Subject: Noodle shaving robot for our rental fleet

Hello,

We rent catering equipment to noodle shops, canteens and food fairs. Customers keep asking for a table-top robot that shaves knife-cut noodles from a block of dough straight into the pot. Guests watch it work, so it should look like a cook: head, hat, body and one working arm. We would take 400 a year.

It stands at the front edge of a 600 mm deep worktop, with the pot in front of it. The pot's rim is up to 100 mm above the worktop, and the noodles must leave the dough at least 150 mm in front of the machine's base. With everything moving it may take up 900 mm of counter and be 1,050 mm high. Two people carry it in and out of a van, so 50 kg is the limit.

It must take a 5 kg block and make 180 cuts a minute. Staff set the noodle's width, at least from 5 to 6 mm, and its thickness, at least from 1.5 to 2.5 mm. Up to 12 mm of dough may be left over; they knead it into the next block.

The users change every week and are rarely trained. They overload things, leave spoons in the dough and pull the plug in mid-cut. One button must stop everything, and the blade must never start again by itself. The air is full of steam and flour. The machine is wiped every night, not hosed, and whatever the dough lies on must come off by hand for washing.

Power is an earthed 220 V, 10 A socket. Our fitters must be able to reach the electrics without taking the machine off the worktop.

The maker should be a general machine builder with sheet-metal, machining, welding and finishing shops, and with suppliers for castings, mouldings, rubber, textiles, electronics and standard drives.

Regards,
Fleet purchasing

The designer's answer:

**What the block and the pot ask for**

1. **Size of the block.** 5 kg of dough at about 1.2 kg/l is 4.2 l. On a surface 190 mm wide, with 330 mm of useful length, it lies about 66 mm thick. The cut must start above that and end within 12 mm of the board.

2. **Two load cases.** In normal work the dough is stepped sideways between cuts. In the bad case the arm comes down on a spoon. About 16 kg hangs on the lift (estimate), so 160 N of weight plus 110 N from its motor press down. Square to a 30° board that is 270 / cos 30° = 310 N at the blade.

**Three motions, and what carries them**

3. **The blade swings.** A straight slide with the same 380 mm stroke would see 0.19 m × (20.9 rad/s)² = 83 m/s² at 200 strokes a minute, on bearings out in the flour. A forearm with its edge at 350 mm needs only a sealed hinge. It swings 66°, an arc of about 405 mm.

4. **The dough steps sideways and the arm sinks.** If the arm did both, lift and arm would step together: about 21 kg × 6.3 m/s² = 132 N before drag, against the 135 N that the traverse gives at speed. Board, slide and dough are 10.4 kg.

5. **The board slopes 30° toward the pot.** Its foot reaches about 210 mm in front of the base. Its long edges are curved like the blade's path, so a 190 mm traverse covers nearly its whole width.

**A blade that goes back up its own groove**

6. **The blade doesn't lift on the return.** Lifting it would take a fourth motion, 200 times a minute. Instead the scoop is pitched 8°, so over its 25 mm the heel stands 3.5 mm above the edge, more than the lift's largest step of 3 mm. The board must stand still for cut and return.

7. **The board moves in 67 ms.** It steps while the crank turns 80° over the top of the stroke. A 7 mm step takes 4 × 0.007 / 0.0667² = 6.3 m/s², or 66 N plus drag. A closed-loop stepper with 1.6 N m at that speed on a 15-tooth, 5 mm pitch pulley gives 135 N. If the board jams, its alarm stops the blade.

**Driving the forearm without a motor over the dough**

8. **Crank and pull rod.** A reversing motor at the elbow would put kilograms on the end of a 392 mm arm, and cables in the sleeve. A 250 W motor with a 7.5:1 worm reducer sits on the lift carriage instead. It turns a crank of 30 mm throw, and a rod runs down the arm to a 55 mm rocker. The linkage sets the stroke's ends. 10 N m at the crank gives 10 × 55/30 / 0.35 = 52 N at the edge in mid-stroke.

9. **Elbow.** Two 6202 bearings stand 50 mm apart. The spoon loads them with 310 N × 350/50 = 2.2 kN, against a static rating of about 3.7 kN. A lip seal faces the dough.

10. **Upper arm.** A 50 × 50 × 1.5 mm steel box tube, because the load beside the elbow twists it as well as bending it. With the forearm at the foot of its stroke, 310 N × (392 + 190) mm = 180 N m at the shoulder gives about 47 MPa.

**An arm that stays up when the plug is pulled**

11. **Screw, not belt.** A belt would need a brake to hold 160 N. A Tr16 × 4 screw with a bronze nut holds by friction, which is to be tested under vibration, and 50 motor steps are 1 mm. The carriage runs on two 20 mm pillars, 90 mm apart. The stepper lifts with 340 N, but its current is cut on the way down, so it presses with only 110 N.

**Flour, steam and strangers' hands**

12. **Board.** Varnished plywood in a stainless tray, freed by one wing screw. Its face is milled 0.8 mm down between cross ridges, which grip the dough. A curved slot lets its head down by up to 10°.

13. **Stopping.** The latching stop button has two contacts: one cuts both steppers, the other the contactor of the blade's motor. The contactor holds itself in, so after a stop or a power cut the blade is dead until start is pressed.

14. **Electrics.** The mains parts in the base sit in a drawer on the rear cover. Six screws free it, and it slides out 125 mm with its leads connected. The leads hang in slack bights that also shed drips. Two leads climb inside the torso and make a loop to the carriage. No wire enters the forearm.

15. **Water.** A curb on the deck, inside the torso's foot, keeps water that runs under the torso out of the base. What enters through the deck's slots drains through the floor.

**Making 400 a year**

- Frame, mast, arm: sawn steel sections and laser-cut plate, welded and painted. Rod seats and bearing seats are finished after welding, which would pull them out of line.
- Covers, deck, tray: 304 sheet of 0.8 to 2 mm, laser cut, rounded at the edges in a brushing machine, folded or rolled. No press tools are needed at this number.
- Shafts, crank disc, housings: turned, the elbow shaft from bar that is bought quenched and tempered. Carriage and rocker: laser-cut plate, drilled.
- Forearm: solid aluminium bar, 20 × 15 mm, rounded at the edges, drilled and anodised.
- Blade: 0.5 mm 420 steel, bent, hardened, then ground.
- Head and hand: rotationally moulded PVC, hollow from simple moulds. Cap and sleeve: sewn.
- Bought: motors, reducer, lead screw, ball bushings, bearings, rod ends, belt, switches, power supply, contactor.

**Putting it together**

1. Weld the frame, drill the rod seats in line, paint. Fit the traverse, cable duct and floor.
2. Lower the shell with its deck over the frame.
3. Build the mast on the bench. Tighten the left bushings and the nut once the pillars and the screw have lined them up, and the screw's bearing housing with the carriage at the top. Bolt the mast on.
4. Plug in the drawer behind the base and slide it in. Fit the torso.
5. Push the finished arm into its clamp. Fit the dowel, tighten the flag screw in the crank shaft's inner end, then close the clamp.
6. Fit back cover, hand, sleeve, blade, cradle, board and head. Test earthing and stopping.

For service, the blade comes off with two bolts and the electrics slide out at the rear.

**Check against the brief**

- 400 a year: the processes chosen suit about eight a week, but the hours per machine have to be worked out; not costed.
- Worktop 600 mm: met; base and cord take about 460 mm, and about 585 mm with the drawer open. That leaves little room for hands, so a fitter may have to turn the machine, but needn't take it off the worktop.
- Counter width 900 mm: about 750 mm without the screen, which must fit within the other 150. The clear cover over the deck's slots travels up to 190 mm past the base.
- Height 1,050 mm: met, about 930 mm.
- 50 kg: expected 40 kg without the screen, though heavier catalogue motors could bring it near 46; to be weighed. That leaves 4 kg for the screen, or it must come off and be carried separately.
- 5 kg block: met for stepping force and lift, not for the step's timing. The block must end 125 mm above the board's middle. On the last layers the board starts to move with the edge at about 102 mm, so the block's upper end is dragged there, from about 50 mm above the board downward. Either the block must end at 102 mm, about 71 mm thick, or the step must take less of the crank's turn. On a smooth board only its stickiness would hold the dough on the slope, and if it slips, 5 kg drops into the boiling pot. So cross ridges 0.8 mm high and 24 mm apart grip it, with their tops 9.5 mm under the blade's lowest pass. Their hold is to be tested on a wet and on a floured board. They run the way the board steps, so against the 5 kg × 6.3 m/s² = 32 N of a 7 mm step only friction and stickiness hold the dough; that is to be tested on the same boards.
- 180 cuts a minute: the drive turns at 200; cutting force in stiff dough to be tested.
- Width 5 to 6 mm, thickness 1.5 to 2.5 mm: met, 4 to 7 and about 0.9 to 2.6. The lift steps 1 to 3 mm, but upright, and the board slopes at 30°, so little is in hand at the thick end.
- Leftover 12 mm: met over most of the board, 9.5 mm at the lower switch, 0.8 mm between the ridges and up to 0.9 mm of crest between 7 mm cuts, or 11.2 mm. Missed in the left corner at the foot, and in a narrow strip along the right edge toward the head, if the dough fills them, because the blade's arc shifts 33 mm down the slope as the arm sinks. Board and tray must be cut back there to the blade's lowest arc; the tray's lips and the rib at its foot have to be worked out with them.
- Noodles 150 mm in front: they leave the dough about 190 mm out; their flight into the pot is to be tested.
- Pot rim at 100 mm: met; the lowest part over it is at about 135 mm.
- Stop and no restart: met by the circuit; to be tested on every unit.
- Board off by hand: met, but the arm has to be raised first, while the screen is shut and the lift has power, because the blade ends only 9.5 mm above the board and the tray's lips are 12 mm high. Wiping: met on metal and plastic, missed on the cloth. Cap and neck band are only stretched on and pull off for washing, but cuff and sleeve come off only after the blade, so they need a wipeable coating or a quicker way off. Steam and flour: seals to be tested.
- 220 V, 10 A: met, 370 W or 1.7 A.
- Cook's appearance: met, with head, cap, body and one working arm.
- Spoon in the dough: forearm and elbow shaft hold by these sums, but the blade doesn't. 310 N acts 12 mm beyond its bar, and on the 25 × 0.5 mm shank that gives about 3,600 MPa, far more than hardened 420 steel bears. It could snap over the pot, so the shank must be thicker or backed up to the scoop. At the forearm's front screw 310 N × 286 mm = 89 N m. On the drilled bar's 480 mm³ that gives 185 MPa, against 240 MPa proof stress for 6061-T6. A 304 tube of the same size would see more than 250 MPa, above its 205 MPa, and bend; a taller one would hit the upper arm's cover and the fingers. The 15 mm elbow shaft takes 310 N × 350 mm = 109 N m. Its keyway and end hole leave 240 mm³, so it sees about 450 MPa. C45 would yield, so the shaft is 42CrMo4, quenched and tempered to 750 MPa. A spoon near the board's edge also twists the tray's supports, and at the foot of the stroke it tries to turn the arm in its clamp; both are to be tested. The swinging blade's blow on a spoon has to be worked out, and so has a cut-off for its stalled motor, which is only limited to 2.7 A, against 1.5 A in work.
- The blade is unguarded. That keeps the show and the access, but with untrained users it needs a risk assessment, and a clear screen round blade and board, before hire. Opening the screen must break both circuits of the stop button; its gap for the noodles, its clearance over the pot and the blade's run-down have to be worked out.
- The edges of the large sheets are rounded to 0.2 mm in a brushing machine before folding. Brushed by hand they would depend on care, and a missed burr cuts whoever wipes the machine.

**No hire with a bare blade**

The model that follows still has the open blade, its thin shank and the board's full outline. Screen, shank and outline all hold up its release.

design.py (build123d, millimetres) builds the pieces and their assembly, and ends with product, the parts list, where each made piece names the folder of its shop programs. Its other words: bodies: what moves as one, the first standing still; joins: how the copies of a body hold; joints: a tree, each at 0 in the pose drawn; holds_by: the pair that keeps a setting, or hand, or load; stops: copies that meet at the end of a range; loops: pins that close a linkage; couples: gears, screws, belts and cables; followers: pushed along until they touch; cables: drawn only; order: each copy with the way it comes from, and how far; show: about six seconds of the product at work; slings: cloth or cord fast to two bodies; carries: the load of its use; yearly: how many are made in a year; spec: the ratings, loads, sizes and flows of such a product; drives: what moves each axis; tools: tool points with their payload; unit: two parts of one bought reducer or screw. Part 1 of 5:

FILE: design.py
"""Noodle shaving robot: a forearm swings a scoop blade over a dough board, which travels sideways while the arm sinks layer by layer."""
import math
from bisect import bisect
from collections import namedtuple
from functools import cache
from itertools import accumulate

from build123d import *


SKIN, THIN, CLOTH, KNIT, FILM = 1, 0.8, 1, 2, 0.5  # sheet of the base and the arm's wrap, sheet of torso and covers, soft goods
LEAD_IN = 0.5
EDGE_BREAK = 0.2  # the cut edges of covers and tray are brushed to this radius; they are drawn square
PITCH = {3: 0.5, 4: 0.7, 5: 0.8, 6: 1, 8: 1.25, 10: 1.5}
CLEARANCE = {3: 3.4, 4: 4.5, 5: 5.5, 6: 6.6, 8: 8.4, 10: 10.5}
CLINCH_HOLE = 5.4

LIFT_DOWN, LIFT_UP, SWITCH_LEAD = 57, 69, 3  # to the collars; the switches trip that much sooner
TRAVERSE_LEFT, TRAVERSE_RIGHT = 50, 140
SWING_POSE, SLOPE, TILT_DOWN, TILT_UP = 9, 30, 10, 0.5

# Base
BASE_W, BASE_D, BASE_TOP, FOOT_H, FOOT_D = 442, 392, 163, 11, 28
SHELL_GAP = 2  # between the frame and the shell's front
FRAME_Y0, FRAME_Y1, FRAME_Z0, FRAME_Z1 = SKIN + SHELL_GAP, BASE_D - SKIN, FOOT_H + SKIN, BASE_TOP - SKIN
FRAME_W, FRAME_D, FRAME_Y = BASE_W - 4 * SKIN, FRAME_Y1 - FRAME_Y0, (FRAME_Y0 + FRAME_Y1) / 2
ANGLE, ANGLE_T, RAIL_SCREW_Z, RAIL_GAUGE, FOOT_SPAN = 25, 3, 17, 14, 290
RETURN_W, COVER_SCREW_X = 30, 170
RETURN_SCREW_X = BASE_W / 2 - SKIN - RETURN_W / 2
CROSS_Y, CROSS_W, CROSS_H, CROSS_T = 257, 20, 40, 3
STRUT_X, STRUT_YS, STRUT, STRUT_WALL = 35, (89, 152), 25, 1.5
SLOT_XS, SLOT_YS, SLOT_W = (-35, 210), (87, 152), 36
SLOT_COVER = (-222, 272, 30, 205)
PANEL_HOLE, PANEL_THREAD = 22.3, 22
STOP_AT, CONTROL_XS = (178, 329), (96, 134)
KNOBS_AT = [(166, 285), *((x, 280) for x in CONTROL_XS)]
BUTTONS_AT = [(x, y) for y in (348, 314) for x in CONTROL_XS]  # start, pause, up, down
INLET_Z, GLAND_X, FUSE_X, SWITCH_X = 75, -146, -116, -84
FRAME_EARTH_AT, DECK_EARTH_AT, COVER_EARTH_AT = (-205, 300), (-175, 215), (-125, 54)
MAST_EARTH_AT, TORSO_EARTH_AT, BACK_EARTH_AT = (-186, 330), (362, 215), (-78, 215)
CURB_H, CURB_GAP = 6, 0.5  # stands on the deck inside the torso

# Torso
TORSO_X, TORSO_W, TORSO_R, TORSO_Z = -68, 276, 80, 545
TORSO_Y = BASE_D - TORSO_R
TORSO_X0, TORSO_X1, TORSO_Y0, TORSO_TOP = TORSO_X - TORSO_W / 2, TORSO_X + TORSO_W / 2, TORSO_Y - TORSO_R, TORSO_Z + TORSO_R
NAPE, SIDE_FLANGE, BACK_SCREW_ZS, BACK_STAY_Z = 25, 16, (190, 345, 495), 390
CHEST_SPAN, CHEST_Z, STAY, STAY_TOP = 172, 433, 15, 443
COVER_WASHER_D, COVER_WASHER_T = 12, 1  # ISO 7093, under the chest screws and the screw in the base's front
BAND_W, BAND_FOOT = 32, 270
CLIP_ZS, CLIP_BORE, CLIP_REACH = (240, 315), 11, 15  # cable clips on a chest stay
LEFT_COVER_DEEP, LEFT_COVER_TOP, LEFT_COVER_SCREW_ZS = 35, 570, (545, 330)
LEFT_COVER_RIM = [(45, -90), 130, (15, 50), 4, (66, -140), 8]  # half of it, from the top: runs and (radius, turn)
SERVICE_WINDOW = (450, 64, 140)  # height, width, length
SHOULDER_SLOT_W = 46
SHUTTER_Y, SHUTTER_ZS, SHUTTER_IDLE, SHUTTER_TRAVEL, SHUTTER_LAP, SHUTTER_TAIL = 349, (480, 555), 9, 62, 6, 22  # it covers that slot above the arm
GUIDE_SCREW_D, GUIDE_SCREW_L = 5.5, 1.6  # the shoulder of a DIN 923 M4 screw
DISH_R, COLLAR_R, COLLAR_H, NECK_SCREW_SPAN = 58, 47, 22, 50
LINER_T, LINER_W, LINER_Z, REST_D, REST_L = 3, 10, 637, 6, 56  # foam in the collar, and two rods under the dish

MAST_T, MAST_FOOT = 8, (-195, 61, 236, 387)
MAST_BOLT_XS, MAST_BOLT_YS = (-186, 54), (247, 378)
SCREW_X, PILLAR_Y, PILLAR_SPAN, PILLAR_D, PILLAR_L = -10, 288, 90, 20, 405
MAST_Z0 = FRAME_Z1 + MAST_T
MAST_Z1 = MAST_Z0 + PILLAR_L
PILLAR_XS = (SCREW_X - PILLAR_SPAN / 2, SCREW_X + PILLAR_SPAN / 2)
UPRIGHT, UPRIGHT_WALL, BACK_POST_D, BACK_POST_L, HEAD_BOLT_SPAN, HEAD_FRONT = 20, 2, 10, 15, 40, 30
UPRIGHT_Y0 = BASE_D - THIN - BACK_POST_L - UPRIGHT
UPRIGHT_Y, MAST_W = UPRIGHT_Y0 + UPRIGHT / 2, PILLAR_SPAN + UPRIGHT
CARRIAGE_T, LIFT_BLOCK_ZS, NUT_Z, NUT, NUT_BOLTS = 10, (315, 455), 385, 40, 28
LEAD_D, LEAD, JOURNAL_D = 16, 4, 10  # Tr16 x 4, whose core is 11.5
COUPLING_D, COUPLING_L, COUPLING_HUB, TONGUE_W, TONGUE_H, FLAT = 25, 28, 9, 6, 3, 0.5  # Oldham coupling: it takes 1 of offset, so the motor's shaft carries no side load
THRUST_D, SEAT_LIP, HOUSING_PILOT, HOUSING_FLANGE, HOUSING_PCD, SCREW_SPACER = 26, 3, 36, 58, 48, 4  # for 6000 bearings
HOUSING_FLOAT = 0.5  # each way, on the head plate: the screw centres the housing on the nut before it is tightened
BEARING_SEAT = THRUST_D - 0.01  # M7, a light press fit
SENSOR_D, SENSOR_L, SENSOR_GAP, SENSOR_HOLE, BRACKET_T = 12, 50, 2, 12.5, 3  # M12 x 1 proximity switches
LIFT_SENSOR_L = 55
BushBlock = namedtuple("BushBlock", "rod centre width height length across along screw")
SC20, SC16 = BushBlock(20, 21, 54, 41, 50, 40, 40, 6), BushBlock(16, 19, 50, 38.5, 44, 36, 34, 5)  # with 20 x 32 x 42 and 16 x 28 x 37 ball bushings
COLLAR_W = {16: 12, 20: 14}  # DIN 705
CARRIAGE_Y = PILLAR_Y - SC20.centre
MOTOR_FRAME, MOTOR_SPAN, MOTOR_PILOT, MOTOR_FLANGE, MOTOR_SHAFT, MOTOR_STICKOUT = 57, 47.14, 38.1, 5, 8, 25  # NEMA 23
LIFT_MOTOR_L, TRAVERSE_MOTOR_L = 56, 112
DRIVER_L, DRIVER_SOCKET = 32, (10, 36, 22)  # the traverse motor's rear end holds its encoder and driver

CRANK_Y, CRANK_Z, THROW, ROCKER, ARM_L = 307, 495, 30, 55, 392
ELBOW_X = -252
WORM_X, WORM_W, WORM_HUB, WORM_HALF, WORM_CENTRES, WORM_BORE, WORM_FEET = -133.5, 56, 63, 40, 30, 14, (44, 54)  # size 030 worm reducer
SWING_MOTOR_D, SWING_MOTOR_TOP, SWING_MOTOR_L, WORM_SIDE_HOLE, WORM_FOOT_T = 90, 55, 200, 23, 6
SPIGOT_D, SPIGOT_H, SPIGOT_SEAT = 55, 3, 4  # the reducer's 55 h8 spigot, and the depth of its seat in the shoulder clamp
CLAMP_X0, CLAMP_W, CLAMP_GRIP, CLAMP_BOLTS, CLAMP_UP, CLAMP_DOWN, CLAMP_BACK = -203, 41, 36, (20, 44), 32, 38, 32
CLAMP_SLIT, CLAMP_EAR, PINCH_AT, DOWEL_D, DOWEL_L = 2, 30, 22, 6, 24
DOWEL_FLOAT = 1.5  # each way, in a slot along the shoulder tube
STRIP_UP, STRIP_DOWN, STRIP_BACK = 33, 150, 33
FLAG_R, FLAG_HUB, FLAG_FLAT, FLAG_PLAY, FLAG_POST, FLAG_WASHER, LOCK_WASHER_T = 20, 22, 5.5, 0.1, 20, (18, 6.4, 1.6), 1.8
CRANK_TOP, FLAG_WINDOW = -3, 80  # the crank's angle at the top of the stroke, and how far it turns there with the blade above the block
PIN_LEAD = SLOPE + CRANK_TOP  # of the crank pin on the keys, so that keys, flat and flag point at the stroke sensor at the top of the stroke
BEAM, BEAM_WALL, BEAM_NOSE, BEAM_TAIL, TUBE_D, TUBE_PROUD = 50, 1.5, 32, 68, 42, 2
SHAFT_D, BEARING_D, BEARING_W, BEARING_SPAN, SHOULDER_D = 15, 35, 11, 50, 20  # for 6202 bearings
ARM_SEAT, SLIP_SEAT = BEARING_D - 0.02, BEARING_D + 0.02  # N7, a press fit; H7, a push fit
KEY, KEY_DEEP, KEYWAY_OVER, HUB_KEY, DRIVE_KEY = 5, 3, 2.3, 10, 40  # DIN 6885
KEY_SEAT = KEY - 0.02  # P9, a tight seat
DISC_D, DISC_T, DISC_BOSS, WASHER_D, WASHER_T = 80, 14, 2, 22, 4.5
BALL_D, BALL_W, EYE_D, EYE_W, EYE_L, PIN_SPACER, ROD_D, ROD_THREAD = 19, 14, 28, 10.5, 43, 5, 10, 28  # M10 rod ends
ROCKER_Z, ROCKER_T, ROCKER_RING, SEAL_D, SEAL_W, ELBOW_LIP = 32, 12, 4, 32, 7, 2
ARM_POSTS, ARM_POST_D = [(58, 0), (-300, -10)], 8

# Upper arm housing, from the crank's axis; its right side lies close to the torso
ARM_GAPS, SHOULDER_AT, SHOULDER_R, ARM_TAPER = (12, 48), (17, 20), 75, 4
ARM_X0, ARM_X1 = -BEAM / 2 - ARM_GAPS[1] - THIN, BEAM / 2 + ARM_GAPS[0] + THIN
ARM_SIDE_L, ARM_HOOD_L = 358, 443  # under the sleeve
CROOK_AT = (-318, 5)  # the inner side is cut back to here, and stays 25 from the forearm (ISO 13854)
ARM_COVER_GAP, ARM_COVER_LIP = 0.3, 10

# Forearm and blade, from the elbow
FOREARM_W, FOREARM_H, FOREARM_EDGE, FOREARM_FROM, FOREARM_TO, FOREARM_BOLTS = 20, 15, 2, 14, 338, (24, 64)  # a solid bar, whose rounded edges clear the hand's channel
FOREARM_Z = ROCKER_Z + ROCKER_T
HOLDER_BOLTS, HOLDER_HOLE, BAR_W, BAR_T, BAR_L, BUFFER_T = (308, 328), 6.4, 25, 3, 48, 2
BLADE_STOP_D, BLADE_STOP_T = 12, 1.6  # ISO 7089 washers in the buffer: the bolts clamp metal on metal, at 5 N m, and squeeze it by a fifth
BLADE_R, BLADE_T, BLADE_BEND, BLADE_LIP = 350, 0.5, 1.2, 12
SCOOP_R, SCOOP_TURN, SCOOP_DROP, SCOOP_PITCH = 7, 150, 5.7, 8  # its axis lies that far under the shank, and dips toward the edge
BLADE_BEVEL, BLADE_LAND = 15, 0.05

GUIDE_Y, GUIDE_SPAN, GUIDE_Z, ROD_PLATE_T, SLIDE_X, SLIDE_SPAN, SLIDE_T = 120, 136, 122, 5, 1, 76, 4
GUIDE_YS, ROD_SPAN, SLIDE_Z = (GUIDE_Y - GUIDE_SPAN / 2, GUIDE_Y + GUIDE_SPAN / 2), FRAME_W - 2 * ROD_PLATE_T, GUIDE_Z + SC16.centre
GUIDE_L = ROD_SPAN + ROD_PLATE_T - 1  # a rod is screwed to one plate and floats in a bore of the other
SLIDE_L, VANE_X, VANE_W, VANE_H, VANE_Z = SLIDE_SPAN + SC16.length, -26, 16, 16, 137
BELT_Y, BELT_W, PULLEY_Z, PULLEY_X, IDLER_X, PULLEY_D, BELT_T, BELT_PITCH, PULLEY_TEETH = 87, 15, 83, -172, 178, 22.8, 1.6, 5, 15  # HTD 5M, 775 long
PULLEY_W, PULLEY_FLANGE, PULLEY_HUB, PULLEY_HUB_D = 19, 28, 9, 19
DRIVE_Y, DRIVE_T, DRIVE_BOLT_Y, DRIVE_BOLT_ZS, TAKE_UP = 112, 4, 80, (60, 114), 6
BELT_POST, BELT_BOLT_SPAN, BELT_CLAMP_T, CLAMPED_TEETH, TOOTH_W, TOOTH_H = (25, 40), 26, 8, 4, 3, 2.2

# Dough board, from the middle of its curves
BOARD_AT, BOARD_X, BOARD_W, BOARD_R, BOARD_T, BOARD_FOOT, BOARD_HEAD, BOARD_CHAMFER = (-15, 276), -42, 190, 330, 12, -226, 214, 2
RIDGE_W, RIDGE_H, RIDGE_PITCH, RIDGE_GAPS = 4, 0.8, 24, 17  # across the board's face, to grip the dough
TRAY_T, TRAY_INSET, CHEEK_T, CHEEK_EDGE = 2, 5, 3, 13
RIB_L, RIB_H, RIB_T, RIB_YS = 168, 16, 3, (-213, -75, 75, 201)  # under the tray
HINGE_AT, LOCK_Z, STRUT_OVER, PIN_HOLE = (-195, -31), 267, 9, 8.2  # the hinge lies under the board's foot
CRADLE_SLOPE, FORK_ZS, FORK_LAP = 10, (197, 175), 45  # the arm that carries the hinge
TUBE_PLAY, CHEEK_PLAY, TUBE_CAP_T = 0.4, 0.6, 2  # the tube is rolled to 0.25 either way: all is lined up on its right face, and the play lies on the left
CHEEK_TAB, CHEEK_TAB_YS = 20, (-175, 140)  # in slots of the tray, which set the gap between the cheeks
HINGE_D, HINGE_PLAY, FREE_BUSH_L = 12, 0.2, 4.5  # the cheeks turn on bushes that the hinge bolt clamps

# Control box, a drawer on the rear cover
BOX_W, BOX_Y, BOX_Z, BOX_H, BOX_T, BOX_FLANGE = 364, 248, 40, 62, 1.5, 17
BOX_FLOOR, BOX_TOP, BOX_SCREW_ZS = BOX_Z + BOX_T, BOX_Z + BOX_H, (56, 90)
LID_SKIRT, LID_EAVE, LID_LIP, LID_SCREW_AT, SEAL_T, SEAL_GAP = 18, 4, 9, (320, 93), 2, 1.3
RUNNER_SPAN, RUNNER_T = 240, 3
SUPPLY_AT, SUPPLY = (4, 337), (97, 99, 30)
SPEED_AT, SPEED = (-128, 290), (100, 44, 40)
CONTACTOR_AT, CONTACTOR = (-61, 300), (26, 70, 42)
EARTH_BAR_AT, EARTH_BAR, EARTH_WAYS, EARTH_PITCH = (0, 274), (84, 10, 12), 10, 6
PCB_AT, PCB, PCB_T, PCB_HOLES, PCB_POST = (118, 322), (118, 120), 1.6, (108, 110), 10
PCB_Z, PCB_CORNER, PCB_PROP_Y = BOX_FLOOR + PCB_POST, 3, -18
DRAWER_STOP_SPAN, DRAWER_OUT = 280, 125  # two screws in its floor meet the rear rail when it is drawn that far
LEAD_GLAND_D, LEAD_GLAND_L, LEAD_GLAND_THREAD, LEAD_GLAND_Z, INSERT_SPREAD = 20, 25, 9, 78, 1.35  # M20 x 1.5; each lead has its own hole in the slit insert
# Looms: place along x, diameter when tied, diameters of the leads
LOOMS = {"swing": (-120, 7, [7]), "traverse": (78, 7, [7]), "earth": (0, 7, [2.5] * 5), "lift": (42, 9, [4, 5]), "switches": (114, 9, [3] * 6), "controls": (150, 9, [3] * 6)}
DUCT_XS, DUCT_Y, DUCT_KNEE, DUCT_Z, DUCT_FOOT, DUCT_RISE = (-135, 163), 114, 212, 95, 16, 45  # its front, where its roof starts to rise, and the roof's underside
DUCT_SCREW_XS, DUCT_SCREW_Z, DUCT_FOOT_XS, DUCT_NOTCH = (-115, 80, 150), 147, (-110, 136), 28
TIE_Y, TIE_W, TIE_T = 198, 4.8, 1.2
SOCKETS = {"traverse": (-40, -38), "lift": (-51, -3), "stop": (-51, 24), "supply": (-51, 40),
           "stroke": (-40, 53), "left": (-27, 53), "top": (-14, 53), "bottom": (-1, 53), "right": (12, 53), "run": (26, 53), "contactor": (40, 53),
           "start": (52, 45), "pause": (52, 36), "up": (52, 27), "down": (52, 18), "thickness": (52, 6), "width": (52, -6), "speed": (52, -30)}
SIGNAL_PLUG_HIGH, POWER_PLUG_HIGH = 7, 11  # JST XH, XA and PH sockets; JST VH and pluggable terminal sockets

# Head, from the foot of the neck: height, half width, depth to the front, depth to the back, fullness
HEAD_Z, HEAD_WALL, HEAD_VENT = 630, 2, 20
HEAD_ROWS = [(0, 39, 39, 39, 2), (2, 43, 43, 43, 2), (7, 45, 45, 45, 2), (18.5, 45, 45, 45, 2), (23, 47, 47, 47, 2), (30, 47, 47, 47, 2),
             (41, 47, 47, 47, 2), (46, 47, 52, 47, 2), (49, 47, 63, 47, 2), (54, 47, 73, 47, 2), (62, 49, 78, 49, 2), (71, 54, 79, 52, 2),
             (84, 60, 80, 57, 2.1), (98, 65, 80, 64, 2.2), (116, 70, 79, 74, 2.3), (132, 72, 79, 82, 2.4), (150, 73, 79, 87, 2.4),
             (168, 74, 81, 89, 2.4), (178, 75, 81, 89, 2.3), (190, 74, 79, 88, 2.3), (214, 69, 72, 82, 2.2), (235, 58, 59, 68, 2.1),
             (250, 42, 42, 49, 2), (259, 23, 23, 27, 2), (262, 8, 8, 9, 2)]
CROWN_FROM, CROWN_TO, CROWN_TILT = 140, 178, 8  # between these heights the skull leans back to the cap's rim
# The face, in pairs about the middle: offset, height, relief, spread across, spread upward, spread downward
FACE = [(0, 114, 17, 9.5, 22, 8), (0, 140, 4, 7.5, 18, 14), (12, 109, 6.5, 6, 7, 4.5),  # nose: tip, bridge, wings
        (28, 150, -6, 20, 11, 14), (33, 169, 2, 22, 6, 6), (40, 120, 3, 18, 16, 20),  # eye sockets, brows, cheeks
        (0, 90, 3, 22, 12, 14), (6, 90, 2.6, 14, 6, 5), (0, 85, -3.5, 24, 3.2, 3.2),  # upper lip, mouth
        (0, 79, 4.6, 16, 5.5, 5.5), (0, 71, -1.5, 16, 5, 5), (0, 60, 2, 16, 8, 6)]  # lower lip, chin
EYE_X, EYE_Z, EYE_HALF, EYE_OPEN, EYEBALL, EYELID = 31, 148, 17, 7, 3.5, 1.8
EAR = (4, 148, 3.5, 11, 16, 20)  # behind the middle, height, relief, spread along, spread upward, spread downward
NECK_BAND_Z, NECK_BAND_W, NECK_R = 23, 19, 47
# Cap, from its rim: height, half width, depth to the front, depth to the back, fullness
CAP_ROWS = [(0, 75, 81, 89, 2.3), (10, 76, 82, 90, 2.3), (34, 78, 84, 90, 2.3), (40, 78, 84, 90, 2.3), (46, 79, 87, 91, 2.3), (70, 77, 86, 88, 2.3),
            (94, 71, 80, 80, 2.3), (108, 58, 67, 67, 2.3), (116, 36, 42, 42, 2.2), (119, 10, 12, 12, 2)]
CAP_BAND, PLEATS, PLEAT_DEPTH = 38, 24, 4
# Sleeve, from the elbow: outer side (x, y), inner side (x, y), underside, top, corner radius
HEM_Y, HEM_W, HEM_XS, HEM_ZS = 196, 8, (ARM_X0 + 0.3, ARM_X1 - 0.3), (-39.5, 79.5)  # the elastic hem in its mouth
SLEEVE_ROWS = [*((HEM_XS[0] - KNIT, y, HEM_XS[1] + KNIT, y, HEM_ZS[0] - KNIT, HEM_ZS[1] + KNIT, 2 * KNIT) for y in (HEM_Y, HEM_Y - HEM_W)),
               (-80, 165, 47, 168, -45, 81, 10), (-82, 115, 52, 122, -44, 79, 13),
               (-82, 68, 54, 80, -44, 77, 15), (-81, 18, 54, 56, -48, 76, 16), (-79, -32, 55, 46, -49, 74, 18), (-68, -68, 57, 41, -49, 72, 32),
               (-22, -82, 60, 39, -49, 72, 42), (44, -72, 64, 39, -40, 72, 44), (72, -54, 70, 41, -18, 76, 40), (85, -40, 82, 46, 2, 86, 36),
               (106, -32, 104, 54, 11, 96, 35), (124, -24, 124, 58, 21, 103, 35)]
SLEEVE_END, GATHERS, GATHER_DEPTH, SEAM_H = 155, 11, 2.5, 1.2
SLEEVE_EASE = 25  # the panels are cut this much longer again; it lies in fine wrinkles that aren't drawn
FOLDS = [(0.11, 0.05, 3), (0.2, 0.07, 5), (0.29, 0.04, 6), (0.37, 0.01, 6), (0.46, 0, 5), (0.55, 0, 4), (0.7, 0, 3), (0.78, 0.03, 4)]  # place along the sleeve, slant, height
# The slack for the swing lies in creases on both sides of the crook; 10 of it is left at the foot of the stroke.
# Distance from the elbow, slant, depth, width, bearing from the top, spread round the arm
ARM_CREASES = [(151, 0, 9, 28, -95, 50), (123, 0, 12, 28, -95, 50), (95, 0, 14, 28, -95, 50), (67, 0, 14, 28, -90, 50),
               (140, 0, -7, 28, -160, 40), (112, 0, -7, 28, -160, 40), (84, 0, -7, 28, -160, 40),
               (110, -0.7, -8, 28, -15, 22), (137, 0, -5, 24, -45, 20), (109, 0, -6, 24, -48, 16), (76, 0.1, -7, 22, -32, 34), (51, 0.05, -8, 20, -30, 26)]
FOREARM_CREASES = [(76, 0.14, 18, 24, -115, 125), (100, 0.1, 21, 24, -130, 85), (123, 0.04, 17, 22, -135, 70),
                   (73, 0.3, 11, 22, 35, 60), (85, 0.3, -6, 18, 10, 70), (97, 0.3, 10, 22, 25, 55), (126, 0, -6, 32, 100, 55)]
# Hand, along the forearm: distance from the elbow, offset, half width, height above and below its widest line, fullness
WRIST_R, WRIST_Y, WRIST_Z, HAND_WALL, CUFF_AT, CUFF_W = 31, 3, 68, 1.5, 151, 28
CHANNEL_W, CHANNEL_R, CHANNEL_DRAFT, CHANNEL_TO = FOREARM_W + 0.4, 3, 1.5, 228  # moulded into the underside for the forearm
HAND_SCREW_XS, RIVET_NUT_D, RIVET_NUT_L, RIVET_FLANGE = (165, 195), 6, 14, 1  # closed M4 rivet nuts in the channel's roof, whose flanges stand on the forearm
HAND_ARCH = [(140, 68), (180, 68), (205, 71), (232, 76), (252, 75), (268, 71), (282, 66)]
PALM_ROWS = [(150, 3, 25, 25, 25, 2), (152, 3, 29, 29, 29, 2), (157, 3, 31, 31, 31, 2), (168, 3, 31, 31, 31, 2), (179, 3, 31, 31, 31, 2), (190, 3, 33, 26, 29, 2.2),
             (204, 3, 36, 20, 23, 2.6), (217, 2, 38, 14, 15, 3.2), (226, 2, 37, 10.5, 10.5, 3.6), (236, 1, 32, 5.5, 5.5, 3.6)]
FINGERS = [(212, 28, 266, 19, 7.8), (212, 11, 277, 0, 7.8), (212, -6, 274, -17, 7.8), (212, -23, 259, -32, 7.5), (188, 18, 230, 41, 8)]  # root, tip, radius; the thumb is last

UP, DOWN, LEFT, RIGHT, FRONT, BACK = (0, 0, 1), (0, 0, -1), (-1, 0, 0), (1, 0, 0), (0, -1, 0), (0, 1, 0)
STANDS, HANGS = (Align.CENTER, Align.CENTER, Align.MIN), (Align.CENTER, Align.CENTER, Align.MAX)
Bore = namedtuple("Bore", "at d depth kind", defaults=["plain"])  # kind: plain, reamed, sunk, tapped or blind (tapped)


def sin(degrees):
    return math.sin(math.radians(degrees))


def cos(degrees):
    return math.cos(math.radians(degrees))


def spot(x, y, z, way=UP):
    """A place whose z axis points that way."""
    return Plane((x, y, z), x_dir=BACK if way[0] else RIGHT, z_dir=way).location


def pair(span, middle=0):
    return middle - span / 2, middle + span / 2


def grid(across, along, x=0, y=0):
    return [(a, b) for a in pair(across, x) for b in pair(along, y)]


def block(x0, x1, y0, y1, z0, z1, mode=Mode.ADD):
    with Locations(((x0 + x1) / 2, (y0 + y1) / 2, (z0 + z1) / 2)):
        Box(x1 - x0, y1 - y0, z1 - z0, mode=mode)


def barrel(d, z0, z1, x=0, y=0, mode=Mode.ADD):
    with Locations((x, y, z0)):
        Cylinder(d / 2, z1 - z0, align=STANDS, mode=mode)


def panel(x0, x1, y0, y1, radius=0, mode=Mode.ADD):
    with Locations(((x0 + x1) / 2, (y0 + y1) / 2)):
        RectangleRounded(x1 - x0, y1 - y0, radius, mode=mode) if radius else Rectangle(x1 - x0, y1 - y0, mode=mode)


def pierce(d, points):
    with Locations(*points):
        Circle(d / 2, mode=Mode.SUBTRACT)


def drill(holes):
    """Cuts holes from their mouths. A sunk one takes an ISO 10642 head; a blind one is drilled three pitches past its thread."""
    for hole in holes:
        with Locations(hole.at):
            Cylinder((CLEARANCE[hole.d] if hole.kind == "sunk" else hole.d) / 2, hole.depth, align=HANGS, mode=Mode.SUBTRACT)
            if hole.kind == "sunk":
                Cone(hole.d / 2, 1.12 * hole.d, 0.62 * hole.d, align=HANGS, mode=Mode.SUBTRACT)
            if hole.kind == "blind":
                Cylinder((hole.d - PITCH[hole.d]) / 2, hole.depth + 3 * PITCH[hole.d], align=HANGS, mode=Mode.SUBTRACT)


def stepped(steps, inside=False, chamfer=LEAD_IN):
    """Points (radius, height) along diameters (d, from, to), with a lead-in on each edge that stands out."""
    way, points = -1 if inside else 1, []
    for k, (d, z0, z1) in enumerate(steps):
        for z, along, other in ((z0, 1, k - 1), (z1, -1, k + 1)):
            drop = way * (d - steps[other][0]) / 2 if 0 <= other < len(steps) else math.inf
            corner = [(d / 2 - way * chamfer, z), (d / 2, z + along * chamfer)] if drop > 1.5 * chamfer else [(d / 2, z)]
            points += corner[::along]
    return points


def turned(outside, inside=None, chamfer=LEAD_IN):
    """The half section of a turned piece, from its outside and inside diameters."""
    core = stepped(inside, True, chamfer) if inside else [(0, outside[0][1]), (0, outside[-1][2])]
    with BuildSketch(Plane.XZ) as sketch:
        Polygon(*stepped(outside, False, chamfer), *core[::-1], align=None)
    return sketch.sketch


def walk(start, heading, moves):
    """Edges from a start along runs and (radius, turn) bends; a positive turn goes left."""
    at, edges = Vector(start), []
    for move in moves:
        ahead = Vector(cos(heading), sin(heading))
        if isinstance(move, tuple):
            radius, turn = move
            end = at + Vector(cos(heading + turn / 2), sin(heading + turn / 2)) * 2 * radius * abs(sin(turn / 2))
            edges.append(Edge.make_tangent_arc(at, ahead, end))
            heading += turn
        else:
            edges.append(Edge.make_line(at, at + ahead * move))
        at = edges[-1] @ 1
    return edges


def strip(start, heading, moves, thickness):
    """The section of a bent strip, whose metal lies to the right of that walk."""
    far = [(m[0] + math.copysign(thickness, m[1]), m[1]) if isinstance(m, tuple) else m for m in moves]
    a, b = walk(start, heading, moves), walk(Vector(start) + Vector(sin(heading), -cos(heading)) * thickness, heading, far)
    return Face(Wire([*a, Edge.make_line(a[-1] @ 1, b[-1] @ 1), *b, Edge.make_line(b[0] @ 0, a[0] @ 0)]))


def flange(a, b, thickness, height, way=1):
    """Folds a flange up (or down) from the edge a to b of a plate that lies on z = 0, to the left of that edge; the radius is one thickness."""
    along = Vector(b) - Vector(a)
    out = along.normalized().cross(Vector(UP))
    section = strip((0, thickness), 0, [(thickness if way > 0 else 2 * thickness, 90 * way), height - 2 * thickness], thickness)
    extrude(Plane(a, x_dir=out, z_dir=-along) * section, amount=along.length, dir=along)


def angle_section(w, h, wall):
    with BuildSketch() as sketch:
        Polygon((0, 0), (w, 0), (w, wall), (wall, wall), (wall, h), (0, h), align=None)
    return sketch.sketch


def box_section(w, h, wall):
    with BuildSketch() as sketch:
        RectangleRounded(w, h, 1.5 * wall)
        RectangleRounded(w - 2 * wall, h - 2 * wall, 0.5 * wall, mode=Mode.SUBTRACT)
    return sketch.sketch


def keyseat(d, z0, z1):
    """The outline of a key from z0 to z1, on the floor of its seat on the +x side of a shaft."""
    with BuildSketch(Plane.YZ.offset(d / 2 - KEY_DEEP)) as sketch:
        with Locations((0, (z0 + z1) / 2)):
            SlotOverall(z1 - z0, KEY_SEAT, rotation=90)
    return sketch.sketch


def keyway(d, z0, z1):
    block(0, d / 2 + KEYWAY_OVER, -KEY / 2, KEY / 2, z0, z1, Mode.SUBTRACT)


# ---------------------------------------------------------------- frame

# Cover screws have four full threads in the angle; the mast's bolts have welded nuts.
RAIL_HOLES = [Bore(spot(x, 0, RAIL_SCREW_Z, FRONT), 4, ANGLE_T, "tapped") for x in (0, *pair(2 * COVER_SCREW_X), *pair(2 * RETURN_SCREW_X))]
LONG_RAIL_HOLES = [*RAIL_HOLES, Bore(spot(0, RAIL_GAUGE, 0, DOWN), 4, ANGLE_T, "tapped")]
MAST_RAIL_HOLES = [*RAIL_HOLES, *(Bore(spot(x, BASE_D - SKIN - MAST_BOLT_YS[1], 0, DOWN), CLEARANCE[6], ANGLE_T) for x in MAST_BOLT_XS)]
SIDE_RAIL_HOLES = [Bore(spot(x, RAIL_GAUGE, 0, DOWN), CLEARANCE[10], ANGLE_T) for x in pair(FOOT_SPAN)]
END_SWITCH_XS = (SLIDE_X + VANE_X - TRAVERSE_LEFT, SLIDE_X + VANE_X + TRAVERSE_RIGHT)
CROSS_RAIL_HOLES = [*(Bore(spot(x, CROSS_Y - MAST_BOLT_YS[0], 0, DOWN), CLEARANCE[6], CROSS_T) for x in MAST_BOLT_XS),
                    *(Bore(spot(x, 0, FRAME_Z1 - VANE_Z, FRONT), SENSOR_HOLE, CROSS_T) for x in END_SWITCH_XS),
                    *(Bore(spot(x, 0, FRAME_Z1 - DUCT_SCREW_Z, FRONT), 4, CROSS_T, "tapped") for x in DUCT_SCREW_XS)]
POST_L, CROSS_L = FRAME_Z1 - FRAME_Z0 - 2 * ANGLE, FRAME_W - 2 * ANGLE
ROD_PLATE_Z = (FRAME_Z0 + FRAME_Z1) / 2
ROD_PLATE_HOLES = [Bore(spot(x, z - ROD_PLATE_Z, ROD_PLATE_T), 6, ROD_PLATE_T, "sunk") for x in pair(2 * (GUIDE_Y - DRIVE_BOLT_Y)) for z in DRIVE_BOLT_ZS]
# Drilled in line through the welded frame, so that the rods are parallel: the screw of one rod, and the bore for the free end of the other
ROD_SEATS = [Bore(spot(x, GUIDE_Z - ROD_PLATE_Z, ROD_PLATE_T), d, ROD_PLATE_T, kind) for x, d, kind in zip(pair(GUIDE_SPAN), (SC16.rod, 6), ("reamed", "sunk"))]
RUNNER_H, RUNNER_L = BOX_Z - FRAME_Z0 - ANGLE_T, FRAME_Y1 - ANGLE_T - BOX_Y


def mitred_rail(length, holes):
    with BuildPart() as part:
        extrude(Plane.YZ * angle_section(ANGLE, ANGLE, ANGLE_T), amount=length / 2, both=True)
        for way in (1, -1):
            split(bisect_by=Plane((way * length / 2, 0, 0), z_dir=(way, 1, 0)), keep=Keep.BOTTOM)
        drill(holes)
    return part.part


@cache
def make_long_rail():
    return mitred_rail(FRAME_W, LONG_RAIL_HOLES)


def make_mast_rail():
    return mitred_rail(FRAME_W, MAST_RAIL_HOLES)


@cache
def make_side_rail():
    return mitred_rail(FRAME_D, SIDE_RAIL_HOLES)


@cache
def make_post():
    with BuildPart() as part:
        extrude(angle_section(ANGLE, ANGLE, ANGLE_T), amount=POST_L, dir=UP)
    return part.part


def make_cross_rail():
    with BuildPart() as part:
        extrude(Plane.YZ * angle_section(CROSS_W, CROSS_H, CROSS_T), amount=CROSS_L / 2, both=True)
        drill(CROSS_RAIL_HOLES)
    return part.part


@cache
def make_rod_plate():
    with BuildPart() as part:
        with BuildSketch():
            wide, narrow, rods = GUIDE_SPAN / 2 + 17, GUIDE_Y - DRIVE_BOLT_Y + 12, GUIDE_Z - ROD_PLATE_Z
            side = [(narrow, -POST_L / 2), (narrow, rods - 29), (wide, rods - 15), (wide, POST_L / 2)]
            Polygon(*side, *((-x, y) for x, y in side[::-1]), align=None)
            RectangleRounded(58, 80, 10, mode=Mode.SUBTRACT)
        extrude(amount=ROD_PLATE_T)
        drill(ROD_PLATE_HOLES + ROD_SEATS)
    return part.part


def make_box_runner():
    with BuildPart() as part:
        block(0, RUNNER_L, *pair(RUNNER_T), 0, RUNNER_H)
    return part.part


# ---------------------------------------------------------------- base

FEET_AT = grid(FRAME_W - 2 * RAIL_GAUGE, FOOT_SPAN, 0, FRAME_Y)
RAIL_SCREW_ZS = (FRAME_Z0 + RAIL_SCREW_Z, FRAME_Z1 - RAIL_SCREW_Z)
FLOOR_SCREWS_AT = [(0, y) for y in pair(FRAME_D - 2 * RAIL_GAUGE, FRAME_Y)]
DUCT_FEET_AT = [(x, DUCT_Y - SKIN - DUCT_FOOT / 2) for x in DUCT_FOOT_XS]
BOX_SCREWS_AT = [(x, z) for x in pair(BOX_W - BOX_FLANGE - 2 * BOX_T) for z in BOX_SCREW_ZS]
CURB_W, CURB_D = TORSO_W - 2 * (THIN + CURB_GAP), 2 * TORSO_R - 3 * THIN - 2 * CURB_GAP


def make_floor():
    with BuildPart() as part:
        with BuildSketch():
            panel(*pair(FRAME_W), FRAME_Y0, FRAME_Y1, 3)
            pierce(CLEARANCE[10], FEET_AT)
            pierce(CLEARANCE[4], FLOOR_SCREWS_AT + DUCT_FEET_AT)
            with Locations((sum(SLOT_XS) / 2, GUIDE_Y), (TORSO_X, TORSO_Y)), GridLocations(24, 0, 8, 1):  # air comes in, and what gets through the deck drains out
                SlotOverall(70, 5, rotation=90, mode=Mode.SUBTRACT)
        extrude(amount=SKIN)
    return part.part


def make_base_shell():
    corner = (2 * SKIN, -90)
    with BuildPart() as part:
        runs = [BASE_D - 2 * SKIN, corner, BASE_W - 4 * SKIN, corner, BASE_D - 2 * SKIN]
        extrude(strip((BASE_W / 2, BASE_D), -90, runs, SKIN), amount=BASE_TOP - FOOT_H, dir=UP)
        drill([Bore(spot(0, 0, RAIL_SCREW_ZS[0] - FOOT_H, FRONT), CLEARANCE[4], SKIN)])
    return part.part


@cache
def make_rear_corner():
    with BuildPart() as part:
        with BuildSketch():
            panel(*pair(RETURN_W), FOOT_H, BASE_TOP)
            pierce(CLEARANCE[4], [(0, z) for z in RAIL_SCREW_ZS])
        extrude(amount=SKIN)
    return part.part


def make_deck():
    with BuildPart() as part:
        with BuildSketch():
            panel(SKIN - BASE_W / 2, BASE_W / 2 - SKIN, SKIN, BASE_D - SKIN, SKIN)
            panel(MAST_FOOT[0] - 1, MAST_FOOT[1] + 1, MAST_FOOT[2] - 1, BASE_D + 10, 2, Mode.SUBTRACT)  # under the torso
            for y in SLOT_YS:
                panel(*SLOT_XS, *pair(SLOT_W, y), 2, Mode.SUBTRACT)
            pierce(PANEL_HOLE, [STOP_AT, *KNOBS_AT, *BUTTONS_AT])
        extrude(amount=SKIN)
    return part.part


def make_deck_curb():
    """Seal-welded round the deck's opening, so that wash water that runs under the torso stays out of the base."""
    corner = (2 * SKIN, -90)
    with BuildPart() as part:
        runs = [CURB_D - 2 * SKIN, corner, CURB_W - 4 * SKIN, corner, CURB_D - 2 * SKIN]
        extrude(strip((CURB_W / 2, CURB_D), -90, runs, SKIN), amount=CURB_H, dir=UP)
    return part.part


REAR_SCREWS_AT = [(x, z) for x in (0, *pair(2 * COVER_SCREW_X)) for z in RAIL_SCREW_ZS]


def make_rear_cover():
    with BuildPart() as part:
        with BuildSketch():
            panel(*pair(2 * RETURN_SCREW_X - RETURN_W - 1), FOOT_H, BASE_TOP, 2)
            pierce(CLEARANCE[4], REAR_SCREWS_AT + BOX_SCREWS_AT)
            for d, x in ((16.3, GLAND_X), (SENSOR_HOLE, FUSE_X), (PANEL_HOLE, SWITCH_X)):
                pierce(d, [(x, INLET_Z)])
        extrude(amount=SKIN)
    return part.part


def make_slot_cover():
    with BuildPart() as part:
        with BuildSketch():
            panel(*SLOT_COVER, 4)
            for y in STRUT_YS:
                panel(*pair(STRUT + 0.2, STRUT_X), *pair(STRUT + 0.2, y), 1.5 * STRUT_WALL, Mode.SUBTRACT)
        extrude(amount=SKIN)
    return part.part


# ---------------------------------------------------------------- torso, from the axis of its round top

TORSO_DROP = TORSO_Z - BASE_TOP
TORSO_TOP_HOLES = [Bore(spot(x, 0, TORSO_R), CLEARANCE[4], 2 * THIN) for x in pair(NECK_SCREW_SPAN)]
BACK_SCREW_XS = pair(TORSO_W - SIDE_FLANGE - 2 * THIN)


def make_torso_front():
    with BuildPart() as part:
        extrude(Plane.YZ * strip((-TORSO_R, -TORSO_DROP), 90, [TORSO_DROP, (TORSO_R, -180), NAPE], THIN), amount=TORSO_W / 2, both=True)
        drill([Bore(spot(x, -TORSO_R, CHEST_Z - TORSO_Z, FRONT), CLEARANCE[4], THIN) for x in pair(CHEST_SPAN)])
        drill(TORSO_TOP_HOLES)
    return part.part


def torso_side(way, openings):
    """A side, lying flat with x toward the back; its rear flange folds toward the inside."""
    r = TORSO_R - THIN
    with BuildPart() as part:
        with BuildSketch():
            Circle(r)
            panel(-r, r, -NAPE, 0)
            panel(-r, r - 2 * THIN, -TORSO_DROP, 0)
            add(openings, mode=Mode.SUBTRACT)
        extrude(amount=THIN)
        flange((r - 2 * THIN, -TORSO_DROP), (r - 2 * THIN, -NAPE - 3), THIN, SIDE_FLANGE, way)
        drill([Bore(spot(r, z - TORSO_Z, THIN / 2 + way * (SIDE_FLANGE + THIN) / 2, RIGHT), CLINCH_HOLE, THIN) for z in BACK_SCREW_ZS])
    return part.part


def make_arm_side_of_torso():
    with BuildSketch() as openings:  # the shoulder's slot
        with Locations((CRANK_Y - TORSO_Y, CRANK_Z + (LIFT_UP - LIFT_DOWN) / 2 - TORSO_Z)):
            SlotCenterToCenter(LIFT_UP + LIFT_DOWN, SHOULDER_SLOT_W, rotation=90)
        with Locations(*((SHUTTER_Y - TORSO_Y, z - TORSO_Z) for z in SHUTTER_ZS)):
            Circle(CLINCH_HOLE / 2)
    return torso_side(1, openings.sketch)


def make_slot_shutter():
    """From the crank's axis. It hangs over the top of the shoulder's slot until the rising shoulder tube takes it along."""
    half, guide, notch = SHOULDER_SLOT_W / 2 + SHUTTER_LAP, SHUTTER_Y - CRANK_Y, SHUTTER_IDLE + (TUBE_D - SHOULDER_SLOT_W) / 2
    with BuildPart() as part:
        with BuildSketch() as sketch:
            panel(-half, guide, notch + SHUTTER_LAP, LIFT_UP + half)
            panel(*pair(SHUTTER_TAIL, guide), SHUTTER_ZS[0] - CRANK_Z - SHUTTER_TRAVEL - SHUTTER_TAIL / 2, LIFT_UP + half)
            fillet(sketch.vertices(), 4)
            pierce(SHOULDER_SLOT_W, [(0, notch)])
            with Locations(*((guide, z - CRANK_Z - SHUTTER_TRAVEL / 2 - 0.15) for z in SHUTTER_ZS)):
                SlotCenterToCenter(SHUTTER_TRAVEL, GUIDE_SCREW_D + 0.3, rotation=90, mode=Mode.SUBTRACT)
        extrude(amount=SKIN)
    return part.part


def make_free_side_of_torso():
    with BuildSketch() as openings:  # behind the left cover
        with Locations((0, SERVICE_WINDOW[0] - TORSO_Z)):
            RectangleRounded(*SERVICE_WINDOW[1:], 12)
        with Locations(*((0, z - TORSO_Z) for z in LEFT_COVER_SCREW_ZS)):
            Circle(CLINCH_HOLE / 2)
    return torso_side(-1, openings.sketch)


BACK_SCREWS_AT = [*((TORSO_X + x, z) for x in BACK_SCREW_XS for z in BACK_SCREW_ZS), *((x, BACK_STAY_Z) for x in PILLAR_XS)]


def make_back_cover():
    with BuildPart() as part:
        with BuildSketch():
            panel(TORSO_X0, TORSO_X1, BASE_TOP + 0.5, TORSO_Z - NAPE - 0.5, 2)
            pierce(CLEARANCE[4], BACK_SCREWS_AT)
            with Locations(*((WORM_X, z) for z in (250, 440))), GridLocations(0, 12, 1, 6):  # air for the swing motor
                SlotOverall(80, 4, mode=Mode.SUBTRACT)
        extrude(amount=THIN)
    return part.part


@cache
def make_edge_band():
    """Tape over the ground seam between the front and a side."""
    with BuildPart() as part:
        runs = [TORSO_Z - BAND_FOOT, (TORSO_R + FILM, -180), NAPE]
        extrude(Plane.YZ * strip((-TORSO_R - FILM, BAND_FOOT - TORSO_Z), 90, runs, FILM), amount=BAND_W / 2, both=True)
    return part.part


def left_cover_walk():
    """Start, heading and moves round the cover, from the drain gap at its foot over the top and back."""
    foot = walk((0, 0), 0, LEFT_COVER_RIM)[-1] @ 1
    radius, turn = LEFT_COVER_RIM[0]
    return (-foot.X, foot.Y), 180, [*LEFT_COVER_RIM[:0:-1], (radius, 2 * turn), *LEFT_COVER_RIM[1:]]


def make_left_cover_rim():
    with BuildPart() as part:
        extrude(strip(*left_cover_walk(), THIN), amount=LEFT_COVER_DEEP, dir=UP)
    return part.part


def make_left_cover_face():
    rim = walk(*left_cover_walk())
    with BuildPart() as part:
        with BuildSketch():
            make_face([*rim, Edge.make_line(rim[-1] @ 1, rim[0] @ 0)])
            pierce(CLEARANCE[4], [(0, z - LEFT_COVER_TOP) for z in LEFT_COVER_SCREW_ZS])
        extrude(amount=THIN, dir=UP)
    return part.part


NECK_HOLES = [Bore(spot(x, 0, SKIN), CLEARANCE[4], SKIN) for x in pair(NECK_SCREW_SPAN)]
SPIN_R, SPIN_HOLE, DISH_ANGLE = 3, 10, 15
DISH_WALK = [COLLAR_R - SPIN_HOLE / 2, (SPIN_R, DISH_ANGLE), DISH_R - COLLAR_R - 1]
COLLAR_WALK = [COLLAR_R - SPIN_R - SPIN_HOLE / 2, (SPIN_R, 90), COLLAR_H - SKIN - SPIN_R]


def spun(moves):
    with BuildPart() as part:
        revolve(Plane.XZ * strip((SPIN_HOLE / 2, SKIN), 0, moves, SKIN), Axis.Z)
        drill(NECK_HOLES)
    return part.part


def make_neck_dish():
    return spun(DISH_WALK)


def make_neck_collar():
    return spun(COLLAR_WALK)


REST_Y = math.sqrt((TORSO_R + REST_D / 2) ** 2 - (TORSO_R - REST_D / 2) ** 2)
LINER_R = COLLAR_R - 0.05 - LINER_T  # the neck squeezes it by a third


def make_neck_rest():
    """Keeps the dish from rocking on the torso's round top."""
    with BuildPart() as part:
        barrel(REST_D, *pair(REST_L))
    return part.part


def make_neck_liner():
    with BuildPart() as part:
        with BuildSketch():
            Circle(LINER_R + LINER_T)
            Circle(LINER_R, mode=Mode.SUBTRACT)
        extrude(amount=LINER_W)
    return part.part


# ---------------------------------------------------------------- mast and lift

MOTOR_BOLTS = grid(MOTOR_SPAN, MOTOR_SPAN)
PILLAR_HOLES = [Bore(spot(x, 0, MAST_T), 8, MAST_T, "sunk") for x in pair(PILLAR_SPAN)]
MAST_FOOT_HOLES = [Bore(spot(x, 0, 0, DOWN), 8, MAST_T, "sunk") for x in pair(PILLAR_SPAN)]
MAST_FOOT_HOLES += [Bore(spot(x - SCREW_X, y - PILLAR_Y, MAST_T), CLEARANCE[6], MAST_T) for x in MAST_BOLT_XS for y in MAST_BOLT_YS]
MAST_FOOT_HOLES += [Bore(spot(x, y, 0, DOWN), 5, MAST_T, "tapped") for x, y in MOTOR_BOLTS]
HOUSING_BOLTS = grid(HOUSING_PCD * cos(45), HOUSING_PCD * cos(45))
HEAD_BOLTS = [(x, UPRIGHT_Y - PILLAR_Y) for x in pair(HEAD_BOLT_SPAN)]
HEAD_PLATE_HOLES = [*PILLAR_HOLES, *(Bore(spot(x, y, MAST_T), 5, MAST_T, "tapped") for x, y in HOUSING_BOLTS),
                    *(Bore(spot(x, y, MAST_T), CLEARANCE[6], MAST_T) for x, y in HEAD_BOLTS)]
HEAD_RAIL_HOLES = [Bore(spot(x, 0, MAST_T), 6, MAST_T, "tapped") for x in pair(HEAD_BOLT_SPAN)]
UPRIGHT_L, STAY_L = PILLAR_L - MAST_T, STAY_TOP - MAST_Z0
BACK_POST_HOLES = [Bore(spot(0, 0, BACK_POST_L), 4, 8, "blind")]
STAY_GAUGE = (STAY + ANGLE_T) / 2
STAY_HOLES = [Bore(at, 4, ANGLE_T, "tapped") for at in (spot(STAY_GAUGE, 0, CHEST_Z - MAST_Z0, FRONT), *(spot(0, STAY_GAUGE, z - MAST_Z0, LEFT) for z in CLIP_ZS))]
LOOP_WINDOW, SENSOR_WINDOW = (-178, -72, 255, 373), (-38, 18, 352, 376)


def make_mast_foot():
    """From the lead screw's axis."""
    with BuildPart() as part:
        with BuildSketch():
            with Locations((-SCREW_X, -PILLAR_Y)):
                panel(*MAST_FOOT, 3)
                panel(*LOOP_WINDOW, 12, Mode.SUBTRACT)
                panel(*SENSOR_WINDOW, 8, Mode.SUBTRACT)
            pierce(MOTOR_PILOT + 0.4, [(0, 0)])
            with Locations((0, -38)):
                SlotOverall(84, 12, mode=Mode.SUBTRACT)
            with Locations((0, 44)):
                SlotOverall(52, 22, mode=Mode.SUBTRACT)
        extrude(amount=MAST_T)
        drill(MAST_FOOT_HOLES)
    return part.part


@cache
def make_upright():
    with BuildPart() as part:
        extrude(box_section(UPRIGHT, UPRIGHT, UPRIGHT_WALL), amount=UPRIGHT_L)
    return part.part


def make_back_post():
    with BuildPart() as part:
        barrel(BACK_POST_D, 0, BACK_POST_L)
        drill(BACK_POST_HOLES)
    return part.part


def make_head_rail():
    with BuildPart() as part:
        Box(MAST_W, UPRIGHT, MAST_T, align=STANDS)
        drill(HEAD_RAIL_HOLES)
    return part.part

@cache
def make_chest_stay():
    with BuildPart() as part:
        extrude(angle_section(STAY, STAY, ANGLE_T), amount=STAY_L, dir=UP)
        drill(STAY_HOLES)
    return part.part


@cache
def make_switch_plate():
    with BuildPart() as part:
        with BuildSketch():
            RectangleRounded(PILLAR_SPAN, 38, 2)
            SlotOverall(2 * SENSOR_HOLE, SENSOR_HOLE, rotation=90, mode=Mode.SUBTRACT)
        extrude(amount=BRACKET_T)
    return part.part


def make_head_plate():
    with BuildPart() as part:
        with BuildSketch():
            panel(*pair(PILLAR_SPAN + 30), -HEAD_FRONT, UPRIGHT_Y0 + UPRIGHT - PILLAR_Y, 5)
            pierce(HOUSING_PILOT + 2 * HOUSING_FLOAT, [(0, 0)])
            panel(*pair(70), 36, 60, 8, Mode.SUBTRACT)
        extrude(amount=MAST_T)
        drill(HEAD_PLATE_HOLES)
    return part.part


def end_holes(d, depth, z0, z1):
    return [Bore(spot(0, 0, z0, DOWN), d, depth, "blind"), Bore(spot(0, 0, z1), d, depth, "blind")]


PILLAR_STEPS, PILLAR_END_HOLES = [(PILLAR_D, 0, PILLAR_L)], end_holes(8, 15, 0, PILLAR_L)
GUIDE_STEPS, GUIDE_END_HOLES = [(SC16.rod, 0, GUIDE_L)], end_holes(6, 13, 0, GUIDE_L)


@cache
def make_pillar():
    with BuildPart() as part:
        revolve(turned(PILLAR_STEPS), Axis.Z)
        drill(PILLAR_END_HOLES)
    return part.part


LIFT_BLOCKS_AT = [(x, z) for x in PILLAR_XS for z in LIFT_BLOCK_ZS]
CLAMP_SCREWS_AT = grid(*CLAMP_BOLTS, CLAMP_X0 + CLAMP_GRIP / 2, CRANK_Z)
CARRIAGE_WINDOWS = [(x, NUT_Z) for x in PILLAR_XS]
CARRIAGE_SCREWS_AT = [*(p for x, z in LIFT_BLOCKS_AT for p in grid(SC20.across, SC20.along, x, z)), *grid(NUT_BOLTS, NUT_BOLTS, SCREW_X, NUT_Z)]
WORM_SCREWS_AT = grid(*WORM_FEET, WORM_X, CRANK_Z)
CARRIAGE_HOLES = [Bore(spot(x - SCREW_X, z - NUT_Z, CARRIAGE_T), CLEARANCE[6], CARRIAGE_T) for x, z in CARRIAGE_SCREWS_AT + WORM_SCREWS_AT + CLAMP_SCREWS_AT]


def make_lift_carriage():
    """From the lead screw's axis at the nut. Its wing carries the arm and the swing motor."""
    x0, x1 = pair(PILLAR_SPAN + SC20.width + 2, SCREW_X)
    z0, z1 = LIFT_BLOCK_ZS[0] - 30, LIFT_BLOCK_ZS[1] + 30
    wing_x, (wing_z0, wing_z1) = CLAMP_X0 + 1, pair(72, CRANK_Z)
    with BuildPart() as part:
        with BuildSketch() as sketch:
            with Locations((-SCREW_X, -NUT_Z)):
                Polygon((x0, z0), (x1, z0), (x1, z1), (PILLAR_XS[0] - 10, z1), (WORM_X + 34, wing_z1), (wing_x, wing_z1), (wing_x, wing_z0), (x0, LIFT_BLOCK_ZS[0] + 30), align=None)
                fillet(sketch.vertices(), 4)
                with Locations(*CARRIAGE_WINDOWS):
                    SlotOverall(76, 30, rotation=90, mode=Mode.SUBTRACT)
                with Locations(*((SCREW_X, z) for z in LIFT_BLOCK_ZS)):
                    SlotOverall(44, 26, rotation=90, mode=Mode.SUBTRACT)
        extrude(amount=CARRIAGE_T)
        drill(CARRIAGE_HOLES)
    return part.part


HOUSING_Z = MAST_Z1 + MAST_T  # underside of its flange
HOUSING_OUT = [(HOUSING_PILOT, -6, 0), (HOUSING_FLANGE, 0, 6), (HOUSING_PILOT, 6, 17)]
THRUST_Z = HOUSING_OUT[0][1] + SEAT_LIP
HOUSING_IN = [(22, -6, THRUST_Z), (BEARING_SEAT, THRUST_Z, 17)]
HOUSING_GROOVE = (27.2, THRUST_Z + 16, 1.3)  # diameter, height, width: DIN 472
HOUSING_HOLES = [Bore(spot(x, y, 6), 5 + 2 * HOUSING_FLOAT, 6) for x, y in HOUSING_BOLTS]


def make_screw_housing():
    with BuildPart() as part:
        revolve(turned(HOUSING_OUT, HOUSING_IN), Axis.Z)
        d, z, width = HOUSING_GROOVE
        barrel(d, z, z + width, mode=Mode.SUBTRACT)
        drill(HOUSING_HOLES)
    return part.part


SPACERS = {"screw": (14, JOURNAL_D + 0.2, SCREW_SPACER), "elbow": (SHOULDER_D, SHAFT_D + 0.2, BEARING_SPAN - BEARING_W),
           "rocker": (SHOULDER_D, SHAFT_D + 0.2, ROCKER_RING), "pin": (15, ROD_D + 0.2, PIN_SPACER),
           "outer": (BEARING_D - 0.2, 30, BEARING_SPAN - BEARING_W),
           "hinge": (HINGE_D - HINGE_PLAY, PIN_HOLE, CHEEK_T + HINGE_PLAY), "free": (HINGE_D - HINGE_PLAY, PIN_HOLE, FREE_BUSH_L)}  # outside, bore, length
SPACER_CHAMFER = 0.3


def spacer(outside, bore, length):
    with BuildPart() as part:
        revolve(turned([(outside, 0, length)], [(bore, 0, length)], SPACER_CHAMFER), Axis.Z)
    return part.part


def make_screw_spacer():
    return spacer(*SPACERS["screw"])


def make_elbow_spacer():
    return spacer(*SPACERS["elbow"])


def make_outer_spacer():
    return spacer(*SPACERS["outer"])


def make_rocker_spacer():
    return spacer(*SPACERS["rocker"])


@cache
def make_pin_spacer():
    return spacer(*SPACERS["pin"])


# The shoulder clamp lies with x toward the back, y up and z along the shoulder tube.
# It sits on the reducer's spigot, which puts both bearings of the crank shaft in line, and a dowel through it and the tube sets the arm's slope.
CLAMP_HOLES = [*(Bore(spot(-WORM_HALF, y, z, LEFT), 6, 16, "blind") for z, y in grid(*CLAMP_BOLTS, CLAMP_GRIP / 2)),
               Bore(spot(CLAMP_BACK, 0, PINCH_AT, RIGHT), DOWEL_D, CLAMP_BACK - TUBE_D / 2 + 3, "reamed"),
               Bore(spot(CLAMP_BACK, -CLAMP_EAR, PINCH_AT, RIGHT), CLEARANCE[8], CLAMP_BACK + CLAMP_SLIT / 2),
               Bore(spot(-CLAMP_SLIT / 2, -CLAMP_EAR, PINCH_AT, RIGHT), 8, 20, "blind")]


def make_shoulder_clamp():
    with BuildPart() as part:
        with BuildSketch():
            panel(-WORM_HALF, CLAMP_BACK, -CLAMP_DOWN, CLAMP_UP)
            Circle(TUBE_D / 2, mode=Mode.SUBTRACT)
        extrude(amount=CLAMP_W)
        barrel(SPIGOT_D, CLAMP_W - SPIGOT_SEAT, CLAMP_W, mode=Mode.SUBTRACT)
        rims = part.edges().filter_by(GeomType.CIRCLE).sort_by(Axis.Z)
        chamfer([rims[0], rims[-1]], LEAD_IN)
        block(-CLAMP_SLIT / 2, CLAMP_SLIT / 2, -CLAMP_DOWN, 0, 0, CLAMP_W, Mode.SUBTRACT)
        drill(CLAMP_HOLES)
    return part.part


STRIP_X = TORSO_X0 + THIN + 0.7


def make_slot_strip():
    """Rides behind the shoulder's slot; it lies as the clamp does."""
    front = CARRIAGE_Y - CARRIAGE_T - CRANK_Y + SKIN
    with BuildPart() as part:
        with BuildSketch():
            panel(front, STRIP_BACK, -STRIP_DOWN, STRIP_UP, 2)
            Circle(TUBE_D / 2 + 0.5, mode=Mode.SUBTRACT)
        extrude(amount=SKIN)
        flange((front, STRIP_UP - 3), (front, 3 - STRIP_UP), SKIN, CLAMP_GRIP)
        drill([Bore(spot(front - 2 * SKIN, z - CRANK_Z, x - STRIP_X, LEFT), CLEARANCE[6], SKIN) for x, z in CLAMP_SCREWS_AT])
    return part.part


def make_stroke_flag():
    """Its sector covers the sensor while the blade is above the block. The D-hole clocks it, the same either way up."""
    reach = FLAG_R + SENSOR_D / 2
    with BuildPart() as part:
        with BuildSketch():
            with BuildLine():
                rim = CenterArc((0, 0), reach, -FLAG_WINDOW / 2, FLAG_WINDOW)
                Polyline(rim @ 1, (0, 0), rim @ 0)
            make_face()
            Circle(FLAG_HUB / 2)
            Circle(WORM_BORE / 2 + FLAG_PLAY, mode=Mode.SUBTRACT)
            panel(FLAG_FLAT + FLAG_PLAY, FLAG_HUB / 2, *pair(2 * FLAG_FLAT))
        extrude(amount=BRACKET_T)
    return part.part
